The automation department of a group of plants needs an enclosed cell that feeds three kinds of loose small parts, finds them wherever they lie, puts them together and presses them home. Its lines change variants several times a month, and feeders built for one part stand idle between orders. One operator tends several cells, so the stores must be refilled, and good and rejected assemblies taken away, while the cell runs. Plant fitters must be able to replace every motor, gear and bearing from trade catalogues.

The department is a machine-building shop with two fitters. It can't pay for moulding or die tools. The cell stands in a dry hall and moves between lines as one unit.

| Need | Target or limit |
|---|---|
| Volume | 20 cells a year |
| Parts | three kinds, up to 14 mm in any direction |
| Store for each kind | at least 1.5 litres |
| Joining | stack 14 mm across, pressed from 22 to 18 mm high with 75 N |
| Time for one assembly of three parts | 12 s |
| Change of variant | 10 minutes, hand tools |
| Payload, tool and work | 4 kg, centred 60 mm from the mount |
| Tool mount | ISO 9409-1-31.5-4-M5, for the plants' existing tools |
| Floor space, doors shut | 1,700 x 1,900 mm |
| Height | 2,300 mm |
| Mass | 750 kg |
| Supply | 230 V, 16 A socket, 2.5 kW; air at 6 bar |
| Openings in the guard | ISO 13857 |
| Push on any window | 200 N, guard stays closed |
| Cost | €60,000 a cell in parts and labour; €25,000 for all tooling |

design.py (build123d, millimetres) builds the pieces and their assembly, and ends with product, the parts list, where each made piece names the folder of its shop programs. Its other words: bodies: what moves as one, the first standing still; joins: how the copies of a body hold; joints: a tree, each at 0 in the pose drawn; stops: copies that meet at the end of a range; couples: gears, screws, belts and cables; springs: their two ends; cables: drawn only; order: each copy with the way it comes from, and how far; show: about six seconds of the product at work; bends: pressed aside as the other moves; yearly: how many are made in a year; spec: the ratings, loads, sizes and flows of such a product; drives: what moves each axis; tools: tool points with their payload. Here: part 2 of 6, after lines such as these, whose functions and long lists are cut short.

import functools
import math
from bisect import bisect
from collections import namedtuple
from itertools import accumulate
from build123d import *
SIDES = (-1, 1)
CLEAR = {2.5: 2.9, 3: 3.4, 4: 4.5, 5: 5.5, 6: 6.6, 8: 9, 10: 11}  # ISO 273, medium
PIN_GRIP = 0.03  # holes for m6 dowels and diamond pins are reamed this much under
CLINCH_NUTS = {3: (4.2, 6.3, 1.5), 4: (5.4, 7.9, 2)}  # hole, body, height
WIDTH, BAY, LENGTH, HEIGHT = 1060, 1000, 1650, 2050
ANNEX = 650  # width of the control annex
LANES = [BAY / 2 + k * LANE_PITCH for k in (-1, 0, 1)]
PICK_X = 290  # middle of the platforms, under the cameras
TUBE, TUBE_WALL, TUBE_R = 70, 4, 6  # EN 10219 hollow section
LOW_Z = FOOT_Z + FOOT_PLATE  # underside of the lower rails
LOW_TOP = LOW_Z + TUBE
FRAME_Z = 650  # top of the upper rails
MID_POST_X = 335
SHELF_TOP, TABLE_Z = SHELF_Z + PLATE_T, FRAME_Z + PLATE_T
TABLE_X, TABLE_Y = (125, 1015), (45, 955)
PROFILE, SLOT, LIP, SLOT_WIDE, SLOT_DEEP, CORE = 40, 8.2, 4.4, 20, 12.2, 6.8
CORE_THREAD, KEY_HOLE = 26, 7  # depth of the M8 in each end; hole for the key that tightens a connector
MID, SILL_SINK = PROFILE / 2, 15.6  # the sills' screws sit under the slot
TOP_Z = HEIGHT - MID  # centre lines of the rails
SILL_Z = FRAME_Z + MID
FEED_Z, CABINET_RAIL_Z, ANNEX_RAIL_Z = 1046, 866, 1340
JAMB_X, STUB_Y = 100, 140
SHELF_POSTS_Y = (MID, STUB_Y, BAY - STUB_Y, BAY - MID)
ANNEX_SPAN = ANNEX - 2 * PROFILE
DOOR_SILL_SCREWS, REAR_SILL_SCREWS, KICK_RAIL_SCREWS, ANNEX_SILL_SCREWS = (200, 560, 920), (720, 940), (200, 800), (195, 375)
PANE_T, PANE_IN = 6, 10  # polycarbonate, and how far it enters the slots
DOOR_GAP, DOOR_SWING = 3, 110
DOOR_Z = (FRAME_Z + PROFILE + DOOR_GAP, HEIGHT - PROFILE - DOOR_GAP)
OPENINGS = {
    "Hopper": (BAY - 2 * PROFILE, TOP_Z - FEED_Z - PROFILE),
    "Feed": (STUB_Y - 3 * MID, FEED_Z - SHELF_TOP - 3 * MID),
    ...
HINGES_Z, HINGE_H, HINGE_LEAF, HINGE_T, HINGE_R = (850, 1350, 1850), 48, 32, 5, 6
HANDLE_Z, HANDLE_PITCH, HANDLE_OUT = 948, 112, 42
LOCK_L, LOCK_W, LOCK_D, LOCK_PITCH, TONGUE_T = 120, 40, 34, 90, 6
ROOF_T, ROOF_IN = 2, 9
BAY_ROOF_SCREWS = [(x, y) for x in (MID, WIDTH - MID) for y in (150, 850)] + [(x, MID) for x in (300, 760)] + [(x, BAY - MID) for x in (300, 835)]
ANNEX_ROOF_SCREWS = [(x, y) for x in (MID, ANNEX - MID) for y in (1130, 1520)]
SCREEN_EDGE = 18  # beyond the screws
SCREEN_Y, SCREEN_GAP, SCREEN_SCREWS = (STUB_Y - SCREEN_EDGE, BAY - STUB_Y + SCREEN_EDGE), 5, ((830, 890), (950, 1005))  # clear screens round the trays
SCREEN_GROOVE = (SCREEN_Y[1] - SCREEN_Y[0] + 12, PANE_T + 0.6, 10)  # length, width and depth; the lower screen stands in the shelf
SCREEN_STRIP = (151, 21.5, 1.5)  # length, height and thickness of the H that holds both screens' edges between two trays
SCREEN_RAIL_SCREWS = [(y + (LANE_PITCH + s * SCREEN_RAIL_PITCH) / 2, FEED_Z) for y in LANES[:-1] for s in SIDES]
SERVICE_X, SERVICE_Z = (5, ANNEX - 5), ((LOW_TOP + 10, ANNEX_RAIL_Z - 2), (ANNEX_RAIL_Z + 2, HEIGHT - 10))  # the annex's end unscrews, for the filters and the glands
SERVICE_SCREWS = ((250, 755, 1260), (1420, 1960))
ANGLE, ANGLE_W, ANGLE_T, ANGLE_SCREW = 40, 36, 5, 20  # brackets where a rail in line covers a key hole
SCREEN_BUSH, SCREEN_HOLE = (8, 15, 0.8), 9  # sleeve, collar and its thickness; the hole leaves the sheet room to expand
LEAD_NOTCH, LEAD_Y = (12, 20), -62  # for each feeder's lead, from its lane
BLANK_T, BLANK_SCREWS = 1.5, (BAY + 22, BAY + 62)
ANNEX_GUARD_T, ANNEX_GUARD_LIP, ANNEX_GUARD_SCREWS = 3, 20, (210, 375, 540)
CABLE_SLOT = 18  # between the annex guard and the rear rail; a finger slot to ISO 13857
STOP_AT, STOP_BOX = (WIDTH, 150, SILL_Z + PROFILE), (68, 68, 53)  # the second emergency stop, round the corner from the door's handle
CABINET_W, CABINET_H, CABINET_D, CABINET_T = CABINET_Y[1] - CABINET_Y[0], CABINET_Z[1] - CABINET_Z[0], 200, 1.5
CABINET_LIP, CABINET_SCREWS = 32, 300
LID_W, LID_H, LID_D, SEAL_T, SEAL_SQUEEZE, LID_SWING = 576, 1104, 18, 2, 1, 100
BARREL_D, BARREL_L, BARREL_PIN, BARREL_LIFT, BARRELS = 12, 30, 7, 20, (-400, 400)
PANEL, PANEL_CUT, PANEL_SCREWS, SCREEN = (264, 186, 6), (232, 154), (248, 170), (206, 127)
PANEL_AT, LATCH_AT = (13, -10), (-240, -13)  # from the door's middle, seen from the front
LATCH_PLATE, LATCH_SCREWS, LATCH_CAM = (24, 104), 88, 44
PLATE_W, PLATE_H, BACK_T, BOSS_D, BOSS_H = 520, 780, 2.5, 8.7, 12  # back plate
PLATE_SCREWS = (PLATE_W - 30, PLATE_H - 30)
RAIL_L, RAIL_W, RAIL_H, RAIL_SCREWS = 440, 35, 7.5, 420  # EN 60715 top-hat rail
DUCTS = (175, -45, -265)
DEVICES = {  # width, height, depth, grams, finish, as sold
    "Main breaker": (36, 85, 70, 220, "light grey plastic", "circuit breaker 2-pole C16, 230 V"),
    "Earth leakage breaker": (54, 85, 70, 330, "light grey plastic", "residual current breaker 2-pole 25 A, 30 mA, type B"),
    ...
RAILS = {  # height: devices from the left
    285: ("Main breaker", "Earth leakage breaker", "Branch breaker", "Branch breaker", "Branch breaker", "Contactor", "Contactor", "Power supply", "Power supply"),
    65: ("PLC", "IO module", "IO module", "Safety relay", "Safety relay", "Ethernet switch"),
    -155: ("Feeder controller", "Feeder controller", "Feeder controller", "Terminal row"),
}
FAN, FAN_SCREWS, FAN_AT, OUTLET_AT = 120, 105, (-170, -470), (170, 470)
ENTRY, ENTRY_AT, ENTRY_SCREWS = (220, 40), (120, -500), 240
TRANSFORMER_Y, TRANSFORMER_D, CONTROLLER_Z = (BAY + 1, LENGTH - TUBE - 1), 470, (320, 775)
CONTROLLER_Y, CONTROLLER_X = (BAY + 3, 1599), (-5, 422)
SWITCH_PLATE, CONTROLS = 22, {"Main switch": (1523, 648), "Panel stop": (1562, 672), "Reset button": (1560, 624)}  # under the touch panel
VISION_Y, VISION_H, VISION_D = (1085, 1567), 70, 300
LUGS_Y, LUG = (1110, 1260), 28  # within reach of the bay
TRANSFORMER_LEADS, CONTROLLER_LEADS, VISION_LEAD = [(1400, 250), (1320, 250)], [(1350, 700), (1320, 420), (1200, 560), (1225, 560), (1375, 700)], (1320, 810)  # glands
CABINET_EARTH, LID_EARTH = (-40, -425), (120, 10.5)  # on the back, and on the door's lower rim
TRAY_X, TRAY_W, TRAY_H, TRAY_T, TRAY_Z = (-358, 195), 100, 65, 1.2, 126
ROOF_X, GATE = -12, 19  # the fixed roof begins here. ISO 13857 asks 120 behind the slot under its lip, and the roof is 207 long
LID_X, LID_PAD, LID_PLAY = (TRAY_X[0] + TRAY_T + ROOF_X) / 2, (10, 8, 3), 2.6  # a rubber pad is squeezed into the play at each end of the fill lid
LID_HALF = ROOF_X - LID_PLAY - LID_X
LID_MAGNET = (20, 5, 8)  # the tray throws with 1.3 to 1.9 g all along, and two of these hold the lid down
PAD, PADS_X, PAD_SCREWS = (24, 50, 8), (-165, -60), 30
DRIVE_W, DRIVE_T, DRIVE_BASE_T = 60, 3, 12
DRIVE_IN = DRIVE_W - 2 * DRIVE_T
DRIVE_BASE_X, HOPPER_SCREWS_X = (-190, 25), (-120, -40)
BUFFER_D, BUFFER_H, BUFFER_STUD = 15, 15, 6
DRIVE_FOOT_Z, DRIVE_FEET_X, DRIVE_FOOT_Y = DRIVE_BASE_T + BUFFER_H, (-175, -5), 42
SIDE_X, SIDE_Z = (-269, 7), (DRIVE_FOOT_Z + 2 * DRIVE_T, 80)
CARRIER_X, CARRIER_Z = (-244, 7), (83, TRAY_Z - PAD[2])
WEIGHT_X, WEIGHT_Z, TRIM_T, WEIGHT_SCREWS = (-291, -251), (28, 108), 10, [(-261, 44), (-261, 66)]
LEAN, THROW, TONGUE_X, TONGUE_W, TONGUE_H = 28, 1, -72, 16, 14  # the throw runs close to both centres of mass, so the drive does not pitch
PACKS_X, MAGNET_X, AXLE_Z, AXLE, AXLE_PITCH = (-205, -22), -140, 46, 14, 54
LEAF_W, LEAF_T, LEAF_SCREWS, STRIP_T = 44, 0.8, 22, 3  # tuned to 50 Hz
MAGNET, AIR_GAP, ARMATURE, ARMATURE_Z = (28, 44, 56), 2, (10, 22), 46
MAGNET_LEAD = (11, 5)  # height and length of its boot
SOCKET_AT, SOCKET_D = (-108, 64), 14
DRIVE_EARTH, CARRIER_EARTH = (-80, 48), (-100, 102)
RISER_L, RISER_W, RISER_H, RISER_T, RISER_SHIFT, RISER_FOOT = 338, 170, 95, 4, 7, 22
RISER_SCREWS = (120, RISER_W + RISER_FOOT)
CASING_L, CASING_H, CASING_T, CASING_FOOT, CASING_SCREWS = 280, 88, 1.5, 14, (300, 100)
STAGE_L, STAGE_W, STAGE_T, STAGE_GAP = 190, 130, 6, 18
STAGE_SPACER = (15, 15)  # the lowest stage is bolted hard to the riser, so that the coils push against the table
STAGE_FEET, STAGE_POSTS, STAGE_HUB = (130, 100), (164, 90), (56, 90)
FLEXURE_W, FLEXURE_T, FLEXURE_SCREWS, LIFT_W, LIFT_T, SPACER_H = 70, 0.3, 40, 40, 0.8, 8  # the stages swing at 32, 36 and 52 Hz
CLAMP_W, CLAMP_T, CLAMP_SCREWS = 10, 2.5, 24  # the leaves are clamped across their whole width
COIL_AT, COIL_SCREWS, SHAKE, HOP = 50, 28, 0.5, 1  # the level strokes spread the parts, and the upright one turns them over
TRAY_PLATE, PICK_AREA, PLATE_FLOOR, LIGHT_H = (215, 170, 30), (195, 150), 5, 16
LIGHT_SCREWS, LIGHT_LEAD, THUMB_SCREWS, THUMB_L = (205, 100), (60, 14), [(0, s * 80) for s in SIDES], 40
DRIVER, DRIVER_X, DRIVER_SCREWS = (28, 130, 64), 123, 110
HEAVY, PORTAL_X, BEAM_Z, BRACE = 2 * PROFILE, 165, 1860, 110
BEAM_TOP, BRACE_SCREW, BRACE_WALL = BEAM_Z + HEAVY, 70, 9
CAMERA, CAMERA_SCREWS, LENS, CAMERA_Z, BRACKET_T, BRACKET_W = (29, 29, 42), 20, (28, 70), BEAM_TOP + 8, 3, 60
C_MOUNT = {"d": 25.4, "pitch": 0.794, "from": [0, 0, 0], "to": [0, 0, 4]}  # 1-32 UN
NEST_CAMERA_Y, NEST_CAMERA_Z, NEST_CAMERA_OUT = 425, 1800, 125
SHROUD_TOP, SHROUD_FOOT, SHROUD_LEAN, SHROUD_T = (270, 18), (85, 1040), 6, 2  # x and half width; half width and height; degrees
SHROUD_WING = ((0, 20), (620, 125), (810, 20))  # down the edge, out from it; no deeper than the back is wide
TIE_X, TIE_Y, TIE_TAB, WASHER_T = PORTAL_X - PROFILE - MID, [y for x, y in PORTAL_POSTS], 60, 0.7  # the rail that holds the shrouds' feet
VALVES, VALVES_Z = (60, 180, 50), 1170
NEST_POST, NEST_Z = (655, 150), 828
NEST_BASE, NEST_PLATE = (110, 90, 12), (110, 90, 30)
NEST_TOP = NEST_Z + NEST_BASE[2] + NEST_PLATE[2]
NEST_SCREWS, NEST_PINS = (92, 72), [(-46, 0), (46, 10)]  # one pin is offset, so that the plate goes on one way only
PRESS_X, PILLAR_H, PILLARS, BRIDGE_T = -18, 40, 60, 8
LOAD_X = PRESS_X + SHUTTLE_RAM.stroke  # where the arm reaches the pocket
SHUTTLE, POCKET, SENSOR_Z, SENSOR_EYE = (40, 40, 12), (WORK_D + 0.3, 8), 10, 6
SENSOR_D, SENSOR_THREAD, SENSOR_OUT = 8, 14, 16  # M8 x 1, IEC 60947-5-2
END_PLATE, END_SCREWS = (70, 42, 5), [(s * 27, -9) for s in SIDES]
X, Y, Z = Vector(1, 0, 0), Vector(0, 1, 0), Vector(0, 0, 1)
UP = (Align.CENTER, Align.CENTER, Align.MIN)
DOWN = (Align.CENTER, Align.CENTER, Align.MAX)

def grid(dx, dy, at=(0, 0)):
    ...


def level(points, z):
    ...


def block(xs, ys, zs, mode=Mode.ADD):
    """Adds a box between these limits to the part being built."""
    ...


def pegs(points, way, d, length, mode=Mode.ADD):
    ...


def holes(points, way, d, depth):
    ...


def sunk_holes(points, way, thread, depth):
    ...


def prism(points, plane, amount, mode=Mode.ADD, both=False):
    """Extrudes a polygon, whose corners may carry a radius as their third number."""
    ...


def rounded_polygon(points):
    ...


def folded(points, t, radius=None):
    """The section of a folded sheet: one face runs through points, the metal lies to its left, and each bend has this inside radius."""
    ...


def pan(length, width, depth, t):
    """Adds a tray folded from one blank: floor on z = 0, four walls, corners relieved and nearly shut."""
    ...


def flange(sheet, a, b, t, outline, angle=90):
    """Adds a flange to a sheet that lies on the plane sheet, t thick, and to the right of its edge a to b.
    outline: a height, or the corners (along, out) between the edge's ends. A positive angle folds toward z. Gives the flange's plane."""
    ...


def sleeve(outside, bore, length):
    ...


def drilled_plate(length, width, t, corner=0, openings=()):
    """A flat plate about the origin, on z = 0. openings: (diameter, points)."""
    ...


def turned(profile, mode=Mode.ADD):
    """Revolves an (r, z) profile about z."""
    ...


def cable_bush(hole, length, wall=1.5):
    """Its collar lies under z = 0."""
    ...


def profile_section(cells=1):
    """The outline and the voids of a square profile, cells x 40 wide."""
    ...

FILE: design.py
def profile(length, threads=(True, True), keys_x=(), keys_y=(), screws=(), sunk=False, cells=1):
    """threads: M8 in the core at each end. keys_x, keys_y: key holes across it. screws: where it is screwed down, sunk if a pane stands over them."""
    outline, voids, cores = profile_section(cells)
    with BuildPart() as bar:
        with BuildSketch():
            add(rounded_polygon(outline))
            for void in voids:
                add(rounded_polygon(void), mode=Mode.SUBTRACT)
            with Locations(*cores):
                Circle(CORE / 2, mode=Mode.SUBTRACT)
        extrude(amount=length)
        for wanted, z, way in zip(threads, (0, length), (Z, -Z)):
            if wanted:
                holes(level(cores, z), way, 8, CORE_THREAD)
        for heights, way in ((keys_x, X), (keys_y, Y)):
            if heights:
                holes([Z * z - way * MID for z in heights], way, KEY_HOLE, PROFILE)
        if screws:
            holes([(0, MID, z) for z in screws], -Y, CLEAR[6], PROFILE)
            holes([(0, MID, z) for z in screws], -Y, 11, SILL_SINK if sunk else SLOT_DEEP)
    return bar.part


def post(foot, rails_x, rails_y, screwed=False):
    """A post from foot to the roof, with key holes at the heights of the rails that meet it along x and along y."""
    return profile(HEIGHT - foot, (screwed, False), [z - foot for z in rails_x], [z - foot for z in rails_y])


def make_corner_post():
    return post(SHELF_TOP, (SHELF_TOP + MID, TOP_Z), (SHELF_TOP + MID, FEED_Z, TOP_Z), screwed=True)


def make_cabinet_post():
    return post(SHELF_TOP, (TOP_Z,), (SHELF_TOP + MID, CABINET_RAIL_Z, FEED_Z, TOP_Z), screwed=True)


def make_bay_post():
    return post(FRAME_Z, (SILL_Z, TOP_Z), (SILL_Z, SILL_Z + PROFILE, ANNEX_RAIL_Z, TOP_Z))


def make_annex_post():
    rails = (LOW_TOP + MID, ANNEX_RAIL_Z, TOP_Z)
    return post(LOW_TOP, rails, (*rails, CABINET_RAIL_Z))


def make_jamb():
    return profile(TOP_Z - SILL_Z - PROFILE)


def make_lock_jamb():
    return profile(TOP_Z - SILL_Z - PROFILE, keys_y=(MID,))


def make_stub_post():
    return profile(FEED_Z - MID - SHELF_TOP, (True, False), keys_y=(MID, CABINET_RAIL_Z - SHELF_TOP))


def make_door_lintel():
    return profile(WIDTH - 2 * PROFILE, keys_y=(JAMB_X - PROFILE,))


def make_door_sill():
    return profile(WIDTH - JAMB_X - MID, (False, True), keys_y=(MID,), screws=[x - JAMB_X + MID for x in DOOR_SILL_SCREWS])


def make_bay_rail():
    return profile(BAY - 2 * PROFILE)


def make_side_rail():
    return profile(BAY - 2 * PROFILE, keys_y=(MID,))


def make_kick_rail():
    return profile(BAY - 2 * PROFILE, (False, False), screws=[y - PROFILE for y in KICK_RAIL_SCREWS])


def make_side_sill():
    return profile(OPENINGS["Side"][0])


def make_rear_rail():
    return profile(OPENINGS["Rear"][0])


def make_rear_sill():
    return profile(OPENINGS["Rear"][0], screws=[x - ANNEX for x in REAR_SILL_SCREWS], sunk=True)


def make_cabinet_rail():
    return profile(LENGTH - BAY - PROFILE)


def make_annex_rail():
    return profile(ANNEX_SPAN)


def make_annex_sill():
    return profile(ANNEX_SPAN, screws=ANNEX_SILL_SCREWS, sunk=True)


def make_feed_sill():
    return profile(OPENINGS["Feed"][0])


def make_corner_sill():
    return profile(OPENINGS["Corner"][0])


def make_door_stile():
    length = DOOR_Z[1] - DOOR_Z[0]
    return profile(length, (False, False), keys_x=(MID, length - MID))


def make_door_rail():
    return profile(OPENINGS["Door"][0])


def pane(opening):
    with BuildPart() as sheet:
        Box(*(size + 2 * PANE_IN for size in OPENINGS[opening]), PANE_T)
    return sheet.part


def make_gasket(opening):
    """A U of rubber round the pane's edge, which fills the slot."""
    with BuildPart() as strip:
        Box(*(size + 2 * SLOT_DEEP for size in OPENINGS[opening]), SLOT)
        Box(*(size + 2 * PANE_IN for size in OPENINGS[opening]), PANE_T, mode=Mode.SUBTRACT)
        Box(*OPENINGS[opening], SLOT, mode=Mode.SUBTRACT)
    return strip.part


def make_hopper_pane():
    return pane("Hopper")


def make_feed_pane():
    return pane("Feed")


def make_corner_pane():
    return pane("Corner")


def make_door_pane():
    return pane("Door")


def make_side_pane():
    return pane("Side")


def make_rear_pane():
    return pane("Rear")


def make_annex_lower_pane():
    return pane("Annex lower")


def make_annex_upper_pane():
    return pane("Annex upper")


def service_pane(k):
    """x is the cell's, and y is the height."""
    with BuildPart() as sheet:
        block(SERVICE_X, SERVICE_Z[k], (0, PANE_T))
        holes([(x, z, 0) for x in (MID, ANNEX - MID) for z in SERVICE_SCREWS[k]], Z, SCREEN_HOLE, PANE_T)
    return sheet.part


def make_lower_service_pane():
    return service_pane(0)


def make_upper_service_pane():
    return service_pane(1)


def make_angle_bracket():
    """Its legs run along x and y."""
    with BuildPart() as bracket:
        prism([(0, 0), (ANGLE, 0), (ANGLE, ANGLE_T), (ANGLE_T, ANGLE_T, 2), (ANGLE_T, ANGLE), (0, ANGLE)], Plane.XY, ANGLE_W / 2, both=True)
        for s in SIDES:
            prism([(0, 0), (ANGLE, 0), (ANGLE, ANGLE_T), (ANGLE_T, ANGLE), (0, ANGLE)], Plane.XY.offset(s * ANGLE_W / 2), -3 * s)  # gussets
        holes([(ANGLE_SCREW, 0, 0)], Y, CLEAR[6], ANGLE_T)
        holes([(0, ANGLE_SCREW, 0)], X, CLEAR[6], ANGLE_T)
    return bracket.part


def feed_screen(zs, notches, screws, on_rail=()):
    """x runs along the hopper face and y up. notches: (middle, width, top), open downward."""
    low, high = zs
    edge = [p for y, width, top in notches for p in ((y - width / 2, low), (y - width / 2, top, 5.5), (y + width / 2, top, 5.5), (y + width / 2, low))]
    with BuildPart() as screen:
        prism([(SCREEN_Y[0], low, 3), *edge, (SCREEN_Y[1], low, 3), (SCREEN_Y[1], high, 3), (SCREEN_Y[0], high, 3)], Plane.XY, PANE_T)
        holes([(y, z, 0) for y in SHELF_POSTS_Y[1:3] for z in screws] + level(on_rail, 0), Z, SCREEN_HOLE, PANE_T)
    return screen.part


def make_screen_bush():
    """Takes the screw's load off the plastic. Its collar bears on z = 0."""
    d, collar, t = SCREEN_BUSH
    with BuildPart() as bush:
        turned([(3.2, -PANE_T), (d / 2, -PANE_T), (d / 2, 0), (collar / 2, 0), (collar / 2, t), (3.2, t)])
    return bush.part


def make_screen_strip():
    """It lies along y, and its web stands on the lower screen's edge, z = 0."""
    length, height, t = SCREEN_STRIP
    half, leg, ends = PANE_T / 2 + 0.2, (height - t) / 2, (-length / 2, length / 2)
    with BuildPart() as strip:
        block((-half - t, half + t), ends, (-leg, t + leg))
        for zs in ((-leg, 0), (t, t + leg)):
            block((-half, half), ends, zs, Mode.SUBTRACT)
    return strip.part


def make_lower_feed_screen():
    return feed_screen((SHELF_TOP - SCREEN_GROOVE[2] + 1, SHELF_TOP + TRAY_Z - SCREEN_GAP), [(y + LEAD_Y, LEAD_NOTCH[0], SHELF_TOP + LEAD_NOTCH[1]) for y in LANES], SCREEN_SCREWS[0])


def make_upper_feed_screen():
    floor = SHELF_TOP + TRAY_Z
    return feed_screen((floor - SCREEN_GAP + SCREEN_STRIP[2] + 1, FEED_Z + SCREEN_EDGE), [(y, TRAY_W + 2 * SCREEN_GAP, floor + TRAY_H + SCREEN_GAP) for y in LANES], SCREEN_SCREWS[1], SCREEN_RAIL_SCREWS)


def make_blanking_plate():
    """Shuts the gap beside the vision controller."""
    with BuildPart() as plate:
        block((0, BLANK_T), (BAY + 1, VISION_Y[0] - 1), (CONTROLLER_Z[1] + 2, CABINET_RAIL_Z + 15))
        holes([(0, y, CABINET_RAIL_Z) for y in BLANK_SCREWS], X, CLEAR[6], BLANK_T)
    return plate.part


def make_annex_guard():
    """Shuts the annex, which is open to the bay, off from the space under the table. The cables pass over its folded lip."""
    start, top = MID_POST_X + TUBE / 2 + 2, FRAME_Z - TUBE - CABLE_SLOT
    with BuildPart() as plate:
        prism(folded([(BAY, LOW_TOP + 2), (BAY, top), (BAY - ANNEX_GUARD_LIP, top)], ANNEX_GUARD_T), Plane.YZ.offset(start), ANNEX - start)
        holes([(ANNEX - MID, BAY, z) for z in ANNEX_GUARD_SCREWS], -Y, CLEAR[6], ANNEX_GUARD_T)
    return plate.part


def roof(width, ys, screws):
    with BuildPart() as sheet:
        block((ROOF_IN, width), ys, (0, ROOF_T))
        holes(level(screws, 0), Z, CLEAR[6], ROOF_T)
    return sheet.part


def make_bay_roof():
    return roof(WIDTH, (0, BAY), BAY_ROOF_SCREWS)


def make_annex_roof():
    return roof(ANNEX, (BAY + 0.5, LENGTH), ANNEX_ROOF_SCREWS)


def make_slot_nut():
    """Its shoulders bear under the lips on z = 0; the slot runs along x."""
    half = [(3.9, 1.2), (3.9, 0), (6.75, 0), (6.75, -4), (4.35, -6.4)]
    with BuildPart() as nut:
        prism(half + [(-y, z) for y, z in half[::-1]], Plane.YZ, 11, both=True)
        Hole(3)
    return nut.part


def hinge_leaf(side):
    """Adds a leaf; the pin is the z axis, and the profiles' faces lie on y = HINGE_R."""
    block((side * (HINGE_R + 0.5), side * HINGE_LEAF), (HINGE_R - HINGE_T, HINGE_R), (-HINGE_H / 2, HINGE_H / 2))
    sunk_holes([(side * (MID + DOOR_GAP / 2), HINGE_R - HINGE_T, 0)], Y, 6, HINGE_T)


def make_hinge_frame_leaf():
    with BuildPart() as leaf:
        hinge_leaf(-1)
        for s in SIDES:
            pegs([(0, 0, s * HINGE_H / 6)], Z * s, 2 * HINGE_R - 0.4, HINGE_H / 3 + 8)
            block((-HINGE_R - 1, 0), (HINGE_R - HINGE_T, HINGE_R - 0.2), (s * HINGE_H / 6, s * HINGE_H / 2))
            with Locations(Rot(0, 0, -DOOR_SWING)):  # the lugs that the open door meets
                block((2, HINGE_R + 8), (HINGE_R - HINGE_T, HINGE_R), (s * (HINGE_H / 2 + 0.5), s * (HINGE_H / 2 + 8)))
        Cylinder(2.5, HINGE_H)
    return leaf.part


def make_hinge_door_leaf():
    with BuildPart() as leaf:
        hinge_leaf(1)
        Cylinder(HINGE_R - 0.2, HINGE_H / 3 - 0.2)
        block((0, HINGE_R + 1), (HINGE_R - HINGE_T, HINGE_R - 0.2), (0.1 - HINGE_H / 6, HINGE_H / 6 - 0.1))
        Hole(2.55)
    return leaf.part


def make_door_handle():
    """A bow handle: feet on z = 0, grip along y."""
    half = HANDLE_PITCH / 2
    with BuildPart() as handle:
        prism([(-half - 10, 0), (-half - 10, HANDLE_OUT, 14), (half + 10, HANDLE_OUT, 14), (half + 10, 0), (half - 9, 0), (half - 9, HANDLE_OUT - 13, 6), (9 - half, HANDLE_OUT - 13, 6), (9 - half, 0)], Plane.YZ, 10, both=True)
        holes([(0, s * half, 0) for s in SIDES], Z, CLEAR[6], HANDLE_OUT)
        holes([(0, s * half, 9) for s in SIDES], Z, 11, HANDLE_OUT)
    return handle.part


def make_door_lock():
    with BuildPart() as lock:
        block((-14, LOCK_W - 14), (-LOCK_L / 2, LOCK_L / 2), (0, LOCK_D))
        chamfer(lock.faces().sort_by(Axis.Z)[-1].edges(), 2)
        holes([(0, s * LOCK_PITCH / 2, 0) for s in SIDES], Z, CLEAR[6], LOCK_D)
        holes([(0, s * LOCK_PITCH / 2, 9) for s in SIDES], Z, 11, LOCK_D)
        pegs([(12, -LOCK_L / 2, LOCK_D / 2)], -Y, 12, 12)  # M12 plug
    return lock.part


def make_lock_actuator():
    with BuildPart() as plate:
        with BuildSketch():
            RectangleRounded(28, LOCK_L, 4)
        extrude(amount=TONGUE_T)
        sunk_holes([(0, s * LOCK_PITCH / 2, TONGUE_T) for s in SIDES], -Z, 6, TONGUE_T)
    return plate.part


def make_stop_station():
    with BuildPart() as box:
        Box(*STOP_BOX, align=UP)
        fillet(box.edges().filter_by(Axis.Z), 6)
        block((-12, 12), (-STOP_BOX[1] / 2 - 20, STOP_BOX[1] / 2 + 20), (0, 5))
        holes([(0, s * (STOP_BOX[1] / 2 + 10), 0) for s in SIDES], Z, CLEAR[6], 5)
        holes([(0, 0, STOP_BOX[2])], -Z, 22, 20)
    return box.part


def make_stop_button():
    with BuildPart() as button:
        turned([(0, -20), (11, -20), (11, 0), (14, 0), (14, 16), (20, 18), (20, 27, 3), (0, 31)])
    return button.part


def make_air_unit():
    """Filter regulator with a dump valve, on its wall bracket."""
    with BuildPart() as unit:
        block((-20, 20), (-85, 85), (0, 5))
        block((-20, 20), (-20, 20), (5, 62))
        pegs([(0, 20, 42)], Y, 30, 45)  # knob
        pegs([(0, -20, 42)], -Y, 36, 16)  # bowl
        pegs([(0, 0, 62)], Z, 38, 14)  # gauge
        block((20, 52), (-20, 45), (22, 62))  # dump valve
        pegs([(52, 0, 42)], X, 12, 30)  # inlet plug
        block((-33, -20), (-20, 7), (35, 49))  # outlet elbow
        holes([(0, s * 75, 0) for s in SIDES], Z, CLEAR[6], 5)
    return unit.part


def make_mains_inlet():
    with BuildPart() as inlet:
        block((-20, 20), (-65, 65), (0, 5))
        block((-20, 40), (-42, 42), (5, 60))
        pegs([(10, 0, 60)], Z, 51, 30)
        holes([(10, 0, 62)], Z, 44, 28)
        holes([(0, s * 55, 0) for s in SIDES], Z, CLEAR[6], 5)
    return inlet.part


# ---- Control column. The cabinet's pieces are seen from the front: x to the right, y up, z out of the door.


def make_cabinet():
    """Its back lies on z = 0."""
    with BuildPart() as box:
        pan(CABINET_W, CABINET_H, CABINET_D - CABINET_T, CABINET_T)
        holes(level((FAN_AT, OUTLET_AT), 0), Z, FAN - 6, CABINET_T)
        holes(level(grid(*PLATE_SCREWS), 0), Z, BOSS_D, CABINET_T)
        holes([(*CABINET_EARTH, 0)], Z, 5, CABINET_T)
        holes(level(grid(FAN_SCREWS, FAN_SCREWS, FAN_AT) + grid(FAN_SCREWS, FAN_SCREWS, OUTLET_AT) + entry_screws(), 0), Z, CLEAR[4], CABINET_T)
        with BuildSketch():
            with Locations(ENTRY_AT):
                RectangleRounded(*ENTRY, 4)
        extrude(amount=CABINET_T, mode=Mode.SUBTRACT)
        for s in SIDES:
            holes([(i * CABINET_SCREWS / 2, s * CABINET_H / 2, CABINET_D - MID) for i in SIDES], Y * -s, CLEAR[6], CABINET_T)
    return box.part


def entry_screws():
    return [(ENTRY_AT[0] + s * ENTRY_SCREWS / 2, ENTRY_AT[1]) for s in SIDES]


def frame_of(width, height, border, t):
    with BuildPart() as frame:
        with BuildSketch():
            Rectangle(width, height)
            RectangleRounded(width - 2 * border, height - 2 * border, 5, mode=Mode.SUBTRACT)
        extrude(amount=t)
    return frame.part


def make_cabinet_front():
    return frame_of(CABINET_W, CABINET_H, CABINET_LIP, CABINET_T)


def make_cabinet_seal():
    return frame_of(LID_W + 2 * CABINET_T, LID_H + 2 * CABINET_T, 10, SEAL_T + SEAL_SQUEEZE)


def make_cabinet_door():
    """Its face lies on z = 0, and its rim points along z; x runs to the left."""
    with BuildPart() as door:
        pan(LID_W, LID_H, LID_D, CABINET_T)
        panel, latch = ((-x, y) for x, y in (PANEL_AT, LATCH_AT))
        with BuildSketch():
            with Locations(panel):
                Rectangle(*PANEL_CUT)
            with Locations((latch[0], latch[1] + LATCH_CAM / 2 - 6)):
                RectangleRounded(LATCH_PLATE[0] - 4, LATCH_CAM + 8, 2)
        extrude(amount=CABINET_T, mode=Mode.SUBTRACT)
        holes(level(grid(*PANEL_SCREWS, panel), 0), Z, CLEAR[3], CABINET_T)
        holes([(latch[0], latch[1] + s * LATCH_SCREWS / 2 + 6, 0) for s in SIDES], Z, CLINCH_NUTS[3][0], CABINET_T)
        holes([(-LID_EARTH[0], -LID_H / 2, LID_EARTH[1])], Y, 5, CABINET_T)
    return door.part


def make_hinge_pin_half():
    with BuildPart() as half:
        turned([(0, -BARREL_L), (BARREL_D / 2, -BARREL_L, 4), (BARREL_D / 2, 0), (BARREL_PIN / 2, 0), (BARREL_PIN / 2, BARREL_LIFT - 1), (BARREL_PIN / 2 - 1, BARREL_LIFT), (0, BARREL_LIFT)])
        block((0, BARREL_D / 2), (-3, 3), (5 - BARREL_L, -1))  # weld pad
        with Locations(Rot(0, 0, LID_SWING)):  # the lug that the open door meets
            block((-15, -2), (1, BARREL_D / 2 + 1), (5 - BARREL_L, -1))
    return half.part


def make_hinge_socket_half():
    with BuildPart() as half:
        turned([(0, BARREL_L), (BARREL_D / 2 - 0.2, BARREL_L, 4), (BARREL_D / 2 - 0.2, 0), (BARREL_PIN / 2 + 0.05, 0), (BARREL_PIN / 2 + 0.05, BARREL_LIFT + 2), (0, BARREL_LIFT + 2)])
        block((-4, 1), (4, BARREL_D / 2 + 1), (1, BARREL_L - 5))  # weld pad
    return half.part


def make_touch_panel():
    with BuildPart() as panel:
        with BuildSketch():
            RectangleRounded(*PANEL[:2], 4)
        extrude(amount=PANEL[2])
        Box(PANEL_CUT[0] - 1, PANEL_CUT[1] - 1, 48, align=DOWN)
        with Locations((0, 0, PANEL[2])):
            Box(SCREEN[0] + 2.4, SCREEN[1] + 2.4, 1.5, align=DOWN, mode=Mode.SUBTRACT)
        holes(level(grid(*PANEL_SCREWS), 0), Z, 3, PANEL[2] - 0.7)
    return panel.part


def make_touch_screen():
    return drilled_plate(*SCREEN, 1)


def make_latch_housing():
    with BuildPart() as housing:
        with BuildSketch():
            with Locations((0, 6)):
                RectangleRounded(*LATCH_PLATE, 5)
        extrude(amount=5)
        Cylinder(9, LID_D + SEAL_T, align=DOWN)
        Hole(5.05)
        sunk_holes([(0, s * LATCH_SCREWS / 2 + 6, 5) for s in SIDES], -Z, 3, 5)
    return housing.part


def make_latch_cam():
    """The key's spindle, with the cam that reaches behind the cabinet's front."""
    back = -LID_D - SEAL_T - CABINET_T
    with BuildPart() as cam:
        turned([(0, back), (7, back), (7, back + CABINET_T), (5, back + CABINET_T), (5, 5), (7, 5), (7, 7), (0, 7)])
        prism([(8, -8, 7), (8, 8, 7), (2 - LATCH_CAM, 8, 3), (2 - LATCH_CAM, -8, 3)], Plane.XY.offset(back), -3)
        for s in SIDES:  # ramps draw the door onto its seal
            prism([(s * 3, back), (s * 8, back), (s * 8, back - 2)], Plane.YZ.offset(-10), -LATCH_CAM, Mode.SUBTRACT)
        block((-1, 1), (-4, 4), (3, 7), Mode.SUBTRACT)
    return cam.part


def make_clinch_standoff():
    return sleeve(BOSS_D, 6, BOSS_H)


def rail_screws():
    return [(s * RAIL_SCREWS / 2, y) for y in (*RAILS, *DUCTS) for s in SIDES]


def make_back_plate():
    return drilled_plate(PLATE_W, PLATE_H, BACK_T, 5, [(CLEAR[6], grid(*PLATE_SCREWS)), (CLINCH_NUTS[4][0], rail_screws())])


def make_device_rail():
    half = [(13.5, 0), (13.5, RAIL_H - 1), (RAIL_W / 2, RAIL_H - 1), (RAIL_W / 2, RAIL_H), (12.5, RAIL_H), (12.5, 1)]
    with BuildPart() as rail:
        prism(half + [(-y, z) for y, z in half[::-1]], Plane.YZ, RAIL_L / 2, both=True)
        holes([(s * RAIL_SCREWS / 2, 0, 0) for s in SIDES], Z, CLEAR[4], 1)
    return rail.part


def make_wiring_duct():
    with BuildPart() as duct:
        block((-RAIL_L / 2, RAIL_L / 2), (-20, 20), (0, 60))
        block((-RAIL_L / 2, RAIL_L / 2), (-18, 18), (2, 60), Mode.SUBTRACT)
        with Locations((0, 0, 12)), GridLocations(20, 0, 21, 1):
            Box(10, 40, 48, align=UP, mode=Mode.SUBTRACT)
        holes([(s * RAIL_SCREWS / 2, 0, 0) for s in SIDES], Z, CLEAR[4], 2)
    return duct.part


def make_rail_device(name):
    """A case with a terminal step above and below; its clip grips the rail, whose top is z = 0."""
    width, height, depth = DEVICES[name][:3]
    half = [(RAIL_W / 2, 0), (RAIL_W / 2, -1), (15.5, -1), (15.5, -4), (height / 2, -4), (height / 2, 0.7 * depth), (0.3 * height, 0.7 * depth), (0.3 * height, depth)]
    with BuildPart() as device:
        prism(half + [(-y, z) for y, z in half[::-1]], Plane.YZ, width / 2, both=True)
    return device.part


def filter_frame(depth):
    with BuildPart() as frame:
        with BuildSketch():
            RectangleRounded(FAN + 6, FAN + 6, 6)
        extrude(amount=depth)
        holes([(0, 0, 0)], Z, FAN - 6, depth - 3)
        with GridLocations(0, 10, 1, 8):
            Box(80, 6, depth, align=UP, mode=Mode.SUBTRACT)
        holes(level(grid(FAN_SCREWS, FAN_SCREWS), 0), Z, 4, 10)
    return frame.part


def make_filter_fan():
    return filter_frame(45)


def make_outlet_filter():
    return filter_frame(16)


def make_cable_entry():
    with BuildPart() as entry:
        add(drilled_plate(ENTRY_SCREWS + 16, ENTRY[1] + 16, 14, 6, [(4, [(s * ENTRY_SCREWS / 2, 0) for s in SIDES])]))
        Box(ENTRY[0] - 6, 14, 14, align=UP, mode=Mode.SUBTRACT)
    return entry.part


def rear_fittings(x, z, leads):
    """Adds the lugs and the cable glands of a case."""
    for y in LUGS_Y:
        block((x, x + LUG), (y - 20, y + 20), (z, z + 4))
        holes([(x + LUG / 2, y, z)], Z, CLEAR[6], 4)
    pegs([(x, *p) for p in leads], X, 20, 16)
    holes([(x, *p) for p in leads], X, 10, 16)


def make_transformer():
    with BuildPart() as case:
        block((0, TRANSFORMER_D), TRANSFORMER_Y, (LOW_Z, CONTROLLER_Z[0]))
        chamfer(case.faces().sort_by(Axis.X)[0].edges(), 3)
        rear_fittings(TRANSFORMER_D, LOW_Z, TRANSFORMER_LEADS)
        holes([(CONTROLLER_X[1] + LUG / 2, y, CONTROLLER_Z[0]) for y in LUGS_Y], -Z, 6, 12)
    return case.part


def make_transformer_filter():
    with BuildPart() as grille:
        block((-5, 0), (1474, TRANSFORMER_Y[1] - 3), (143, 265))
        with Locations((-5, 1525, 204)), Locations(*[(0, 0, 10 * k) for k in range(-5, 6)]):
            Box(4, 90, 5, mode=Mode.SUBTRACT)
    return grille.part


def make_arm_controller():
    front, (low, high) = CONTROLLER_X[0], CONTROLLER_Z
    with BuildPart() as case:
        block(CONTROLLER_X, CONTROLLER_Y, CONTROLLER_Z)
        chamfer(case.faces().sort_by(Axis.X)[0].edges(), 3)
        block((front, front + 2), CONTROLLER_Y, (low + 43, low + 47), Mode.SUBTRACT)  # plinth
        block((front, front + 2), (1079, 1083), (low + 45, high), Mode.SUBTRACT)  # the door's seam
        block((front - 6, front), (1456, 1468), (low + 60, high - 30))
        for z in (low + 100, high - 70):  # hinges
            pegs([(front - 2, 1046, z - 20)], Z, 12, 40)
        with Locations(*[(front, 1250, 442 + 10 * k) for k in range(21)]):  # vent
            Box(10, 80, 6, mode=Mode.SUBTRACT)
        prism([(front, 630), (front - 30, 636), (front - 52, 664), (front - 56, 700), (front - 48, 700), (front - 42, 668), (front - 24, 648), (front, 644)], Plane.XZ.offset(-1145), 18, both=True)  # cable hook
        pegs([(front, 1175, 490)], -X, 22, 10)  # door handle
        prism([(1182, 484), (1168, 484), (1112, 548), (1122, 556)], Plane.YZ.offset(front - 10), -8)
        pegs([(front, 1546, 538)], -X, 26, 6)  # mode key
        block((front - SWITCH_PLATE, front), (1500, 1590), (600, 705))
        rear_fittings(CONTROLLER_X[1], low, CONTROLLER_LEADS)
        holes([(VISION_D + LUG / 2, y, high) for y in LUGS_Y], -Z, 6, 12)
    return case.part


def make_main_switch():
    with BuildPart() as knob:
        Cylinder(18, 8, align=UP)
        Box(12, 38, 22, align=UP)
    return knob.part


def make_panel_stop():
    with BuildPart() as button:
        turned([(0, 0), (11, 0), (11, 16), (15, 18), (15, 26, 3), (0, 29)])
    return button.part


def make_reset_button():
    with BuildPart() as button:
        turned([(0, 0), (13, 0), (13, 9), (11, 9), (11, 13, 1), (0, 13)])
    return button.part


def make_vision_controller():
    foot = CONTROLLER_Z[1]
    with BuildPart() as case:
        block((0, VISION_D), VISION_Y, (foot, foot + VISION_H))
        fillet(case.faces().sort_by(Axis.X)[0].edges(), 5)
        rear_fittings(VISION_D, foot, [VISION_LEAD])
    return case.part


# ---- Hopper lanes


def leaning(x):
    """The frame of a spring pack or the magnet: z along the leaves, x along the throw."""
    return Pos(x, 0, AXLE_Z) * Rot(0, -LEAN, 0)


def leaning_points(x, *points):
    return [(p.X, p.Z) for p in ((leaning(x) * Pos(u, 0, v)).position for u, v in points)]


def lower_screws():
    return [(x, AXLE_Z) for x in PACKS_X] + leaning_points(MAGNET_X, (-7, 0), (7, 0)) + WEIGHT_SCREWS


def upper_screws():
    armature = MAGNET[0] / 2 + AIR_GAP + ARMATURE[0] / 2
    return [p for x in PACKS_X for p in leaning_points(x, (0, AXLE_PITCH))] + leaning_points(MAGNET_X, *((armature, ARMATURE_Z + 5.5 * s) for s in SIDES))


def tongue(spare, low, high):
    """The corners of the tongue that limits the throw, or of its notch."""
    half, slope = (TONGUE_W / 2 + spare) / math.cos(math.radians(LEAN)), math.tan(math.radians(LEAN))
    return [(TONGUE_X + s * half - slope * (z - SIDE_Z[1]), z) for s, z in ((1, low), (1, high), (-1, high), (-1, low))]


def make_drive_base():
    with BuildPart() as base:
        prism([(x, y, 5) for x, y in zip(DRIVE_BASE_X + DRIVE_BASE_X[::-1], (-52, -52, 52, 52))], Plane.XY, DRIVE_BASE_T)
        holes([(x, s * DRIVE_FOOT_Y, 0) for x in DRIVE_FEET_X for s in SIDES], Z, 4, DRIVE_BASE_T)
        sunk_holes([(x, 0, DRIVE_BASE_T) for x in HOPPER_SCREWS_X], -Z, 6, DRIVE_BASE_T)
    return base.part


def make_rubber_buffer():
    """Stud down, thread up."""
    with BuildPart() as buffer:
        turned([(0, -BUFFER_STUD), (2, -BUFFER_STUD), (2, 0), (BUFFER_D / 2, 0), (BUFFER_D / 2, BUFFER_H), (2, BUFFER_H), (2, BUFFER_H - 6), (0, BUFFER_H - 6)])
    return buffer.part

def side_plate():
    """The side plate on -y."""
    face, (low, high) = Plane.XZ.offset(DRIVE_W / 2 - DRIVE_T), SIDE_Z
    with BuildPart() as plate:
        prism([(SIDE_X[0], low), (SIDE_X[1], low), (SIDE_X[1], high, 3), *tongue(0, high, high + TONGUE_H), (SIDE_X[0], high, 3)], face, DRIVE_T)
        for x in DRIVE_FEET_X:
            flange(face, (x + 10, low), (x - 10, low), DRIVE_T, [(0, 17, 5), (20, 17, 5)])
        holes([(x, -DRIVE_FOOT_Y, DRIVE_FOOT_Z) for x in DRIVE_FEET_X], Z, CLEAR[4], DRIVE_T)
        holes([(x, -DRIVE_W / 2, z) for x, z in lower_screws()], Y, CLEAR[5], DRIVE_T)
        with BuildSketch(face):  # slots for the gauge that sets the springs
            with Locations(*[(x - 22, 68) for x in PACKS_X]):
                SlotOverall(44, 5)
        extrude(amount=DRIVE_T, mode=Mode.SUBTRACT)
    return plate.part


def make_right_side_plate():
    with BuildPart() as plate:
        add(side_plate())
        for (x, z), d in ((SOCKET_AT, SOCKET_D + 0.4), (DRIVE_EARTH, CLEAR[5])):
            holes([(x, -DRIVE_W / 2, z)], Y, d, DRIVE_T)
    return plate.part


def make_left_side_plate():
    with BuildPart() as plate:
        add(mirror(side_plate(), Plane.XZ, mode=Mode.PRIVATE))
    return plate.part


def make_counterweight():
    with BuildPart() as weight:
        block(WEIGHT_X, (-DRIVE_IN / 2, DRIVE_IN / 2), WEIGHT_Z)
        for s in SIDES:
            holes([(x, s * DRIVE_IN / 2, z) for x, z in WEIGHT_SCREWS], Y * -s, 5, 14)
        holes([(WEIGHT_X[0], 0, sum(WEIGHT_Z) / 2)], X, 8, 16)
    return weight.part


def make_trim_weight():
    return drilled_plate(DRIVE_W, WEIGHT_Z[1] - WEIGHT_Z[0], TRIM_T, 2, [(CLEAR[8], [(0, 0)])])


def make_spring_axle():
    with BuildPart() as axle:
        Box(AXLE, DRIVE_IN, AXLE)
        for s in SIDES:
            holes([(0, s * DRIVE_IN / 2, 0)], Y * -s, 5, 12)
        holes([(AXLE / 2, s * LEAF_SCREWS / 2, 0) for s in SIDES], -X, 5, AXLE)
    return axle.part


def make_hopper_leaf():
    return drilled_plate(LEAF_W, AXLE_PITCH + AXLE, LEAF_T, 2, [(CLEAR[5], grid(LEAF_SCREWS, AXLE_PITCH))])


def make_leaf_clamp():
    return drilled_plate(LEAF_W, AXLE, STRIP_T, 2, [(CLEAR[5], [(s * LEAF_SCREWS / 2, 0) for s in SIDES])])


def make_feeder_magnet():
    """A potted E core on its foot; the poles look along x."""
    half, wide, high = MAGNET[0] / 2, MAGNET[1] / 2, MAGNET[2]
    with BuildPart() as magnet:
        block((-half, half), (-DRIVE_IN / 2, DRIVE_IN / 2), (-8, 8))
        block((-half, half - 3), (-wide, wide), (8, high + 2))
        for y in (-wide + 4, 0, wide - 4):
            block((half - 3, half), (y - 4, y + 4), (ARMATURE_Z - 10, high))
        pegs([(half - 3, 0, MAGNET_LEAD[0])], X, 9, MAGNET_LEAD[1])  # the lead's boot
        for s in SIDES:
            holes([(x, s * DRIVE_IN / 2, 0) for x in (-7, 7)], Y * -s, 5, 12)
    return magnet.part


def make_armature():
    with BuildPart() as bar:
        Box(ARMATURE[0], DRIVE_IN, ARMATURE[1])
        for s in SIDES:
            holes([(0, s * DRIVE_IN / 2, 5.5 * k) for k in SIDES], Y * -s, 5, 12)
    return bar.part


def make_feeder_socket():
    with BuildPart() as socket:
        turned([(0, -12), (SOCKET_D / 2, -12), (SOCKET_D / 2, 0), (9, 0), (9, 4), (7.5, 4), (7.5, 24, 2), (0, 24)])
    return socket.part


def make_tray_carrier():
    half, (low, high) = DRIVE_W / 2, CARRIER_Z
    with BuildPart() as carrier:
        prism(folded([(half, low), (half, high), (-half, high), (-half, low)], DRIVE_T), Plane.YZ.offset(CARRIER_X[0]), CARRIER_X[1] - CARRIER_X[0])
        prism(tongue(THROW, low - 1, SIDE_Z[1] + TONGUE_H + 3), Plane.XZ, half, Mode.SUBTRACT, both=True)
        holes([(x, -half, z) for x, z in upper_screws()], Y, CLEAR[5], DRIVE_W)
        holes([(CARRIER_EARTH[0], -half, CARRIER_EARTH[1])], Y, CLEAR[5], DRIVE_T)
        holes([(x, s * PAD_SCREWS / 2, high) for x in PADS_X for s in SIDES], -Z, CLEAR[6], DRIVE_T)
    return carrier.part


def make_tray_pad():
    return drilled_plate(*PAD, 3, [(6, [(0, s * PAD_SCREWS / 2) for s in SIDES])])


def make_hopper_tray():
    """The tail is at x = 0."""
    length, half, high, t = TRAY_X[1] - TRAY_X[0], TRAY_W / 2, TRAY_H - TRAY_T, TRAY_T
    with BuildPart() as tray:
        prism(folded([(-half, high), (-half, 0), (half, 0), (half, high)], t), Plane.YZ.offset(2 * t), length - 2 * t)
        flange(Plane.XY, (2 * t, 2 * t - half), (2 * t, half - 2 * t), t, high - 2 * t)
        block((0, t), (t + 0.3 - half, half - t - 0.3), (3 * t, high))
        for s in SIDES:
            block((0, 2 * t), (s * half, s * (half - t)), (3 * t, high))
    return tray.part


def make_tray_roof():
    """Its lip, at x = 0, lets one layer of parts through and keeps a hand out."""
    t, lip = TRAY_T, TRAY_W / 2 - TRAY_T - 0.5
    with BuildPart() as lid:
        block((2 * t, TRAY_X[1] - ROOF_X), (-TRAY_W / 2, TRAY_W / 2), (0, t))
        flange(Plane.XY, (2 * t, -lip), (2 * t, lip), t, TRAY_H - GATE - 3 * t, -90)
    return lid.part


def make_lid_magnet():
    with BuildPart() as magnet:
        Box(*LID_MAGNET, align=DOWN)
    return magnet.part


def make_fill_lid():
    """Its end lips drop between the tray's walls."""
    half, lip = LID_HALF - 2 * TRAY_T, TRAY_W / 2 - TRAY_T - 0.5
    with BuildPart() as lid:
        block((-half, half), (-TRAY_W / 2, TRAY_W / 2), (0, TRAY_T))
        for s in SIDES:
            flange(Plane.XY, (s * half, s * lip), (s * half, -s * lip), TRAY_T, 10, -90)
        holes([(30 - half, 0, 0)], Z, 18, TRAY_T)  # finger hole
    return lid.part


def make_lid_pad():
    return drilled_plate(*LID_PAD, 1)


# ---- Vibrating platforms


def make_riser():
    half, foot = RISER_W / 2, RISER_W / 2 + RISER_FOOT
    with BuildPart() as riser:
        section = [(foot, RISER_T - RISER_H), (half, RISER_T - RISER_H), (half, 0), (-half, 0), (-half, RISER_T - RISER_H), (-foot, RISER_T - RISER_H)]
        prism(folded(section, RISER_T), Plane.YZ.offset(RISER_SHIFT), RISER_L / 2, both=True)
        holes(level(grid(*RISER_SCREWS, (RISER_SHIFT, 0)), -RISER_H), Z, CLEAR[6], RISER_T)
        holes(level(grid(*STAGE_FEET), 0), -Z, CLEAR[4], RISER_T)
        holes(level(grid(*CASING_SCREWS), 0), -Z, CLINCH_NUTS[4][0], RISER_T)
        holes([(DRIVER_X, s * DRIVER_SCREWS / 2, 0) for s in SIDES], -Z, CLEAR[4], RISER_T)
        holes([(DRIVER_X, 0, 0)], -Z, 24, RISER_T)
    return riser.part


def make_platform_casing():
    """Its top lies on z = 0, and its walls point along z."""
    t = CASING_T
    with BuildPart() as casing:
        pan(CASING_L, RISER_W, CASING_H - 2 * t, t)
        for s in SIDES:
            flange(Plane((s * CASING_L / 2, 0, 0), Y * s, X * s).offset(-t), (-60, CASING_H - 2 * t), (60, CASING_H - 2 * t), t, [(0, CASING_FOOT, 3), (120, CASING_FOOT, 3)])
        with BuildSketch():
            RectangleRounded(TRAY_PLATE[0] + 4, STAGE_W + 4, 3)
        extrude(amount=t, mode=Mode.SUBTRACT)
        holes(level(grid(*CASING_SCREWS), CASING_H), -Z, CLEAR[4], t)
    return casing.part


def coil_screws(k):
    """Those of the coil that drives along x (0) or along y (1)."""
    return [(COIL_AT + s * COIL_SCREWS / 2, 0) if k else (-COIL_AT, s * COIL_SCREWS / 2) for s in SIDES]


def clamp_screws(middles):
    """Two in each clamp of a flat leaf."""
    return [(x, y + s * CLAMP_SCREWS / 2) for x, y in middles for s in SIDES]


def make_stage_spacer():
    return sleeve(STAGE_SPACER[0], CLEAR[4], STAGE_SPACER[1])


def make_stage():
    """The three lower stages are alike."""
    with BuildPart() as stage:
        add(drilled_plate(STAGE_L, STAGE_W, STAGE_T, 3, [(CLEAR[4], [(0, 0), *coil_screws(0), *coil_screws(1)]), (4, grid(*STAGE_FEET)), (3, clamp_screws(grid(*STAGE_POSTS)))]))
        for s in SIDES:
            holes([(s * STAGE_L / 2, k * FLEXURE_SCREWS / 2, STAGE_T / 2) for k in SIDES], X * -s, 3, 9)
            holes([(k * FLEXURE_SCREWS / 2, s * STAGE_W / 2, STAGE_T / 2) for k in SIDES], Y * -s, 3, 9)
    return stage.part


def make_top_stage():
    with BuildPart() as stage:
        add(drilled_plate(TRAY_PLATE[0], STAGE_W, STAGE_T, 3, [(3, clamp_screws(grid(*STAGE_HUB)) + grid(*LIGHT_SCREWS)), (7, clamp_screws(grid(*STAGE_POSTS))), (9, [LIGHT_LEAD])]))
        sunk_holes([(s * 8, 0, STAGE_T) for s in SIDES], -Z, 3, STAGE_T)
    return stage.part


def make_lead_bush():
    return cable_bush(9, STAGE_T)


def make_upright_leaf():
    return drilled_plate(FLEXURE_W, STAGE_GAP + 2 * STAGE_T, FLEXURE_T, 1, [(CLEAR[3], grid(FLEXURE_SCREWS, STAGE_GAP + STAGE_T))])


def make_stage_clamp():
    return drilled_plate(FLEXURE_W, STAGE_T, CLAMP_T, 1, [(CLEAR[3], [(s * FLEXURE_SCREWS / 2, 0) for s in SIDES])])


def make_flat_leaf():
    return drilled_plate(STAGE_POSTS[0] + CLAMP_W, LIFT_W, LIFT_T, 1, [(CLEAR[3], clamp_screws([(s * x / 2, 0) for x in (STAGE_POSTS[0], STAGE_HUB[0]) for s in SIDES]))])


def make_leaf_spacer():
    return drilled_plate(CLAMP_W, LIFT_W, SPACER_H, 0, [(CLEAR[3], clamp_screws([(0, 0)]))])


def make_leaf_strip():
    return drilled_plate(CLAMP_W, LIFT_W, CLAMP_T, 1, [(CLEAR[3], clamp_screws([(0, 0)]))])


def make_flat_coil_magnet():
    """It drives along x; the ends of its pocket limit the stroke."""
    with BuildPart() as yoke:
        Box(56, 44, 13, align=UP)
        block((-20 - SHAKE, 20 + SHAKE), (-8, 8), (3, 13), Mode.SUBTRACT)
        holes([(0, s * COIL_SCREWS / 2, 0) for s in SIDES], Z, 4, 8)
    return yoke.part


def make_flat_coil():
    with BuildPart() as coil:
        block((-20, 20), (-19, 19), (14, STAGE_GAP))
        block((-20, 20), (-7, 7), (4, 14))
        holes([(0, s * COIL_SCREWS / 2, 14) for s in SIDES], Z, 4, 4)
    return coil.part


def make_round_coil_magnet():
    with BuildPart() as cup:
        turned([(2, 0), (20, 0), (20, 14), (14, 14), (14, 11 + HOP), (17, 11 + HOP), (17, 6 - HOP), (2, 6 - HOP)])
    return cup.part


def make_round_coil():
    top = 2 * SPACER_H + LIFT_T
    with BuildPart() as coil:
        turned([(0, 6), (16.5, 6), (16.5, 11), (13, 11), (13, top), (0, top)])
        holes([(s * 8, 0, top) for s in SIDES], -Z, 3, 6)
    return coil.part


def make_backlight():
    with BuildPart() as light:
        add(drilled_plate(*TRAY_PLATE[:2], LIGHT_H, 4, [(CLEAR[3], grid(*LIGHT_SCREWS)), (4, THUMB_SCREWS)]))
        holes(level(grid(*LIGHT_SCREWS), 8), Z, 6, LIGHT_H)
        block((-PICK_AREA[0] / 2, PICK_AREA[0] / 2), (-PICK_AREA[1] / 2, PICK_AREA[1] / 2), (LIGHT_H - 2, LIGHT_H), Mode.SUBTRACT)
    return light.part


def make_feeder_plate():
    length, width, height = TRAY_PLATE
    with BuildPart() as plate:
        Box(length, width, height, align=UP)
        chamfer(plate.edges().filter_by(Axis.Z), 1.5)
        with BuildSketch(Plane.XY.offset(PLATE_FLOOR)):
            RectangleRounded(*PICK_AREA, 11)
        extrude(amount=height, mode=Mode.SUBTRACT)
        holes(level(THUMB_SCREWS, 0), Z, CLEAR[4], height)
    return plate.part


def make_thumb_screw():
    with BuildPart() as screw:
        turned([(0, -THUMB_L), (2, -THUMB_L), (2, 0), (4, 0), (4, 5), (8, 5), (8, 9, 1), (0, 9)])
    return screw.part


def make_platform_driver():
    with BuildPart() as module:
        Box(*DRIVER, align=UP)
        fillet(module.edges().filter_by(Axis.Z), 3)
        holes([(0, s * DRIVER_SCREWS / 2, 0) for s in SIDES], Z, 4, 8)
        Cylinder(10, 14, align=DOWN)  # plug
    return module.part


# ---- Camera portal


def make_portal_post():
    return profile(BEAM_Z - TABLE_Z, (True, False), cells=2)


def make_portal_beam():
    return profile(TABLE_Y[1] - TABLE_Y[0], (False, False), cells=2)


def make_tie_rail():
    length = TIE_Y[1] - TIE_Y[0]
    return profile(length, (False, False), screws=(MID, length - MID))


def make_safety_washer():
    return sleeve(10, 6.4, WASHER_T)


def make_corner_brace():
    """The corner is the x axis; the legs run along y and down."""
    with BuildPart() as brace:
        prism([(0, 0), (BRACE, 0), (BRACE, -BRACE_WALL), (BRACE_WALL, -BRACE), (0, -BRACE)], Plane.YZ, PROFILE, both=True)
        for way, point in ((-Z, Y * BRACE_SCREW), (Y, Z * -BRACE_SCREW)):
            holes([point + X * s * MID for s in SIDES], way, CLEAR[6], BRACE)
            holes([point + X * s * MID + way * BRACE_WALL for s in SIDES], way, 12, BRACE)
    return brace.part


def make_camera():
    """The lens points down from z = 0; it is screwed on at its -x side."""
    with BuildPart() as camera:
        Box(*CAMERA, align=UP)
        holes(camera_screws(0), X, 3, 5)
        pegs([(0, 0, CAMERA[2])], Z, 15, 14)  # plug
        holes([(0, 0, 0)], Z, C_MOUNT["d"], 5)
    return camera.part


def camera_screws(off):
    return [(-CAMERA[0] / 2 - off, 0, CAMERA[2] / 2 + s * CAMERA_SCREWS / 2) for s in SIDES]


def make_lens():
    r, length = LENS[0] / 2, LENS[1]
    with BuildPart() as lens:
        turned([(0, 4), (C_MOUNT["d"] / 2, 4), (C_MOUNT["d"] / 2, 0), (r - 0.5, 0), (r - 0.5, -6), (r, -6), (r, -length), (r - 2, -length), (r - 2, 10 - length), (0, 10 - length)])
    return lens.part


def make_camera_bracket():
    """Lies on the beam, whose middle is x = 0."""
    reach = PICK_X - PORTAL_X - CAMERA[0] / 2
    with BuildPart() as bracket:
        prism(folded([(-PROFILE, 0), (reach, 0), (reach, 52)], BRACKET_T), Plane.XZ, BRACKET_W / 2, both=True)
        holes([(s * MID, 0, 0) for s in SIDES], Z, CLEAR[6], BRACKET_T)
        holes([Vector(p) + Vector(PICK_X - PORTAL_X, 0, CAMERA_Z - BEAM_TOP) for p in camera_screws(0)], -X, CLEAR[3], BRACKET_T)
    return bracket.part


def nest_camera_frames():
    """The bracket's arm and the camera on it, seen from the bracket's foot on the beam; the camera looks at the nest."""
    aim = Vector(NEST_POST[0] - PORTAL_X - PROFILE, NEST_POST[1] - NEST_CAMERA_Y, 0)
    angle = 90 - math.degrees(math.atan2(-aim.Y, aim.X))
    pivot = Pos(-MID, 0, 2 * BRACKET_T)
    arm = pivot * Rot(0, angle, 0) * Pos(0, 0, -2 * BRACKET_T)
    tilt = math.degrees(math.atan2(aim.length - NEST_CAMERA_OUT, NEST_CAMERA_Z - NEST_TOP))
    return angle, arm * Pos(-NEST_CAMERA_OUT, NEST_CAMERA_Z - BEAM_Z - PROFILE, BRACKET_T + CAMERA[0] / 2) * Rot(0, 0, -tilt) * Location(Plane((0, 0, 0), Z, Y))


def make_nest_camera_bracket():
    """Its foot lies on z = 0, with y up."""
    angle, camera = nest_camera_frames()
    drop = NEST_CAMERA_Z - BEAM_Z - PROFILE + PROFILE
    with BuildPart() as bracket:
        block((-MID, MID), (-PROFILE, PROFILE), (0, BRACKET_T))
        holes([(0, s * MID, 0) for s in SIDES], Z, CLEAR[6], BRACKET_T)
        flange(Plane.XY, (-MID, -PROFILE), (-MID, PROFILE), BRACKET_T, [(0, 40, 10), (drop - 10, NEST_CAMERA_OUT - 25, 10), (drop - 10, NEST_CAMERA_OUT + 22, 10), (drop + 55, NEST_CAMERA_OUT + 22, 10), (HEAVY, 20, 10)], angle)
        holes([spot(camera, p) for p in camera_screws(-1)], heading(camera, -X), CLEAR[3], BRACKET_T + 2)
    return bracket.part


def make_shroud():
    """Keeps stray light off a platform. It hangs on the beam's inner face, whose lower edge is the y axis, and stands on the tie rail."""
    (top_x, top), (foot, foot_z), lean, t = SHROUD_TOP, SHROUD_FOOT, SHROUD_LEAN, SHROUD_T
    edge, tab = top_x - PORTAL_X - PROFILE - 2 * t, Plane.XY.offset(-t)
    drop, tie = BEAM_Z - foot_z - 4 * t, TIE_X - PORTAL_X - PROFILE
    run, length = drop * math.tan(math.radians(lean)), drop / math.cos(math.radians(lean))
    with BuildPart() as shroud:
        prism([(2 * t, -40), (edge - 25, -40, 8), (edge - 4, -top), (edge, -top), (edge, top), (edge - 4, top), (edge - 25, 40, 8), (2 * t, 40)], tab, t)
        flange(tab, (2 * t, -40), (2 * t, 40), t, [(0, 72, 6), (80, 72, 6)])
        holes([(0, 0, PROFILE + s * MID) for s in SIDES], X, CLEAR[6], t)
        back = flange(tab, (edge, top), (edge, -top), t, [(0, 6), (top - foot, length), (top + foot, length), (2 * top, 6)], -90 - lean)
        toe = edge - run - tie + 12
        flange(back, (top - TIE_TAB / 2, length), (top + TIE_TAB / 2, length), t, [(0, toe, 6), (TIE_TAB, toe, 6)], lean - 90)
        holes([(tie, 0, foot_z - BEAM_Z)], Z, CLEAR[6], t)
        side = math.hypot(foot - top, length - 6)
        wing = [(min(along, side), out) for along, out in SHROUD_WING]
        flange(back, (0, 6), (top - foot, length), t, wing)
        flange(back, (top + foot, length), (2 * top, 6), t, [(side - along, out) for along, out in wing[::-1]])
    return shroud.part


def make_valve_terminal():
    with BuildPart() as terminal:
        add(drilled_plate(*VALVES[:2], 8, 3, [(CLEAR[6], [(MID, s * (VALVES[1] / 2 - 10)) for s in SIDES])]))
        Box(VALVES[0], VALVES[1] - 40, 24, align=UP)
        with GridLocations(0, 26, 1, 5):
            Box(VALVES[0] - 8, 20, VALVES[2], align=UP)
    return terminal.part


# ---- Nest


def make_nest_post():
    return profile(NEST_Z - TABLE_Z, cells=2)


def make_nest_base():
    with BuildPart() as base:
        add(drilled_plate(*NEST_BASE, 4, [(6, grid(*NEST_SCREWS)), (8 - PIN_GRIP, NEST_PINS)]))
        sunk_holes(level(grid(PROFILE, PROFILE), NEST_BASE[2]), -Z, 8, NEST_BASE[2])
    return base.part


def make_nest_plate():
    """The exchangeable part: it drops on two dowels. The shuttle runs in its groove."""
    length, width, top = NEST_PLATE
    floor = top - SHUTTLE[2]
    with BuildPart() as plate:
        add(drilled_plate(*NEST_PLATE, 4, [(CLEAR[6], grid(*NEST_SCREWS)), (8.02, NEST_PINS)]))
        holes(level(grid(*NEST_SCREWS), top), -Z, 11, 7)
        block((-length, length), (-SHUTTLE[1] / 2 - 0.1, SHUTTLE[1] / 2 + 0.1), (floor, top), Mode.SUBTRACT)
        holes([(PRESS_X, s * PILLARS / 2, top) for s in SIDES], -Z, 5, 16)
        holes([(length / 2, y, top - SHUTTLE[2] / 2 + z) for y, z in END_SCREWS], -X, 5, 14)
        holes([(LOAD_X, -width / 2, SENSOR_Z)], Y, SENSOR_D, SENSOR_THREAD)
        holes([(LOAD_X, width / 2, SENSOR_Z)], -Y, SENSOR_D + 0.5, width - SENSOR_THREAD)
        holes([(LOAD_X, 0, floor)], -Z, SENSOR_EYE, floor - SENSOR_Z)
    return plate.part
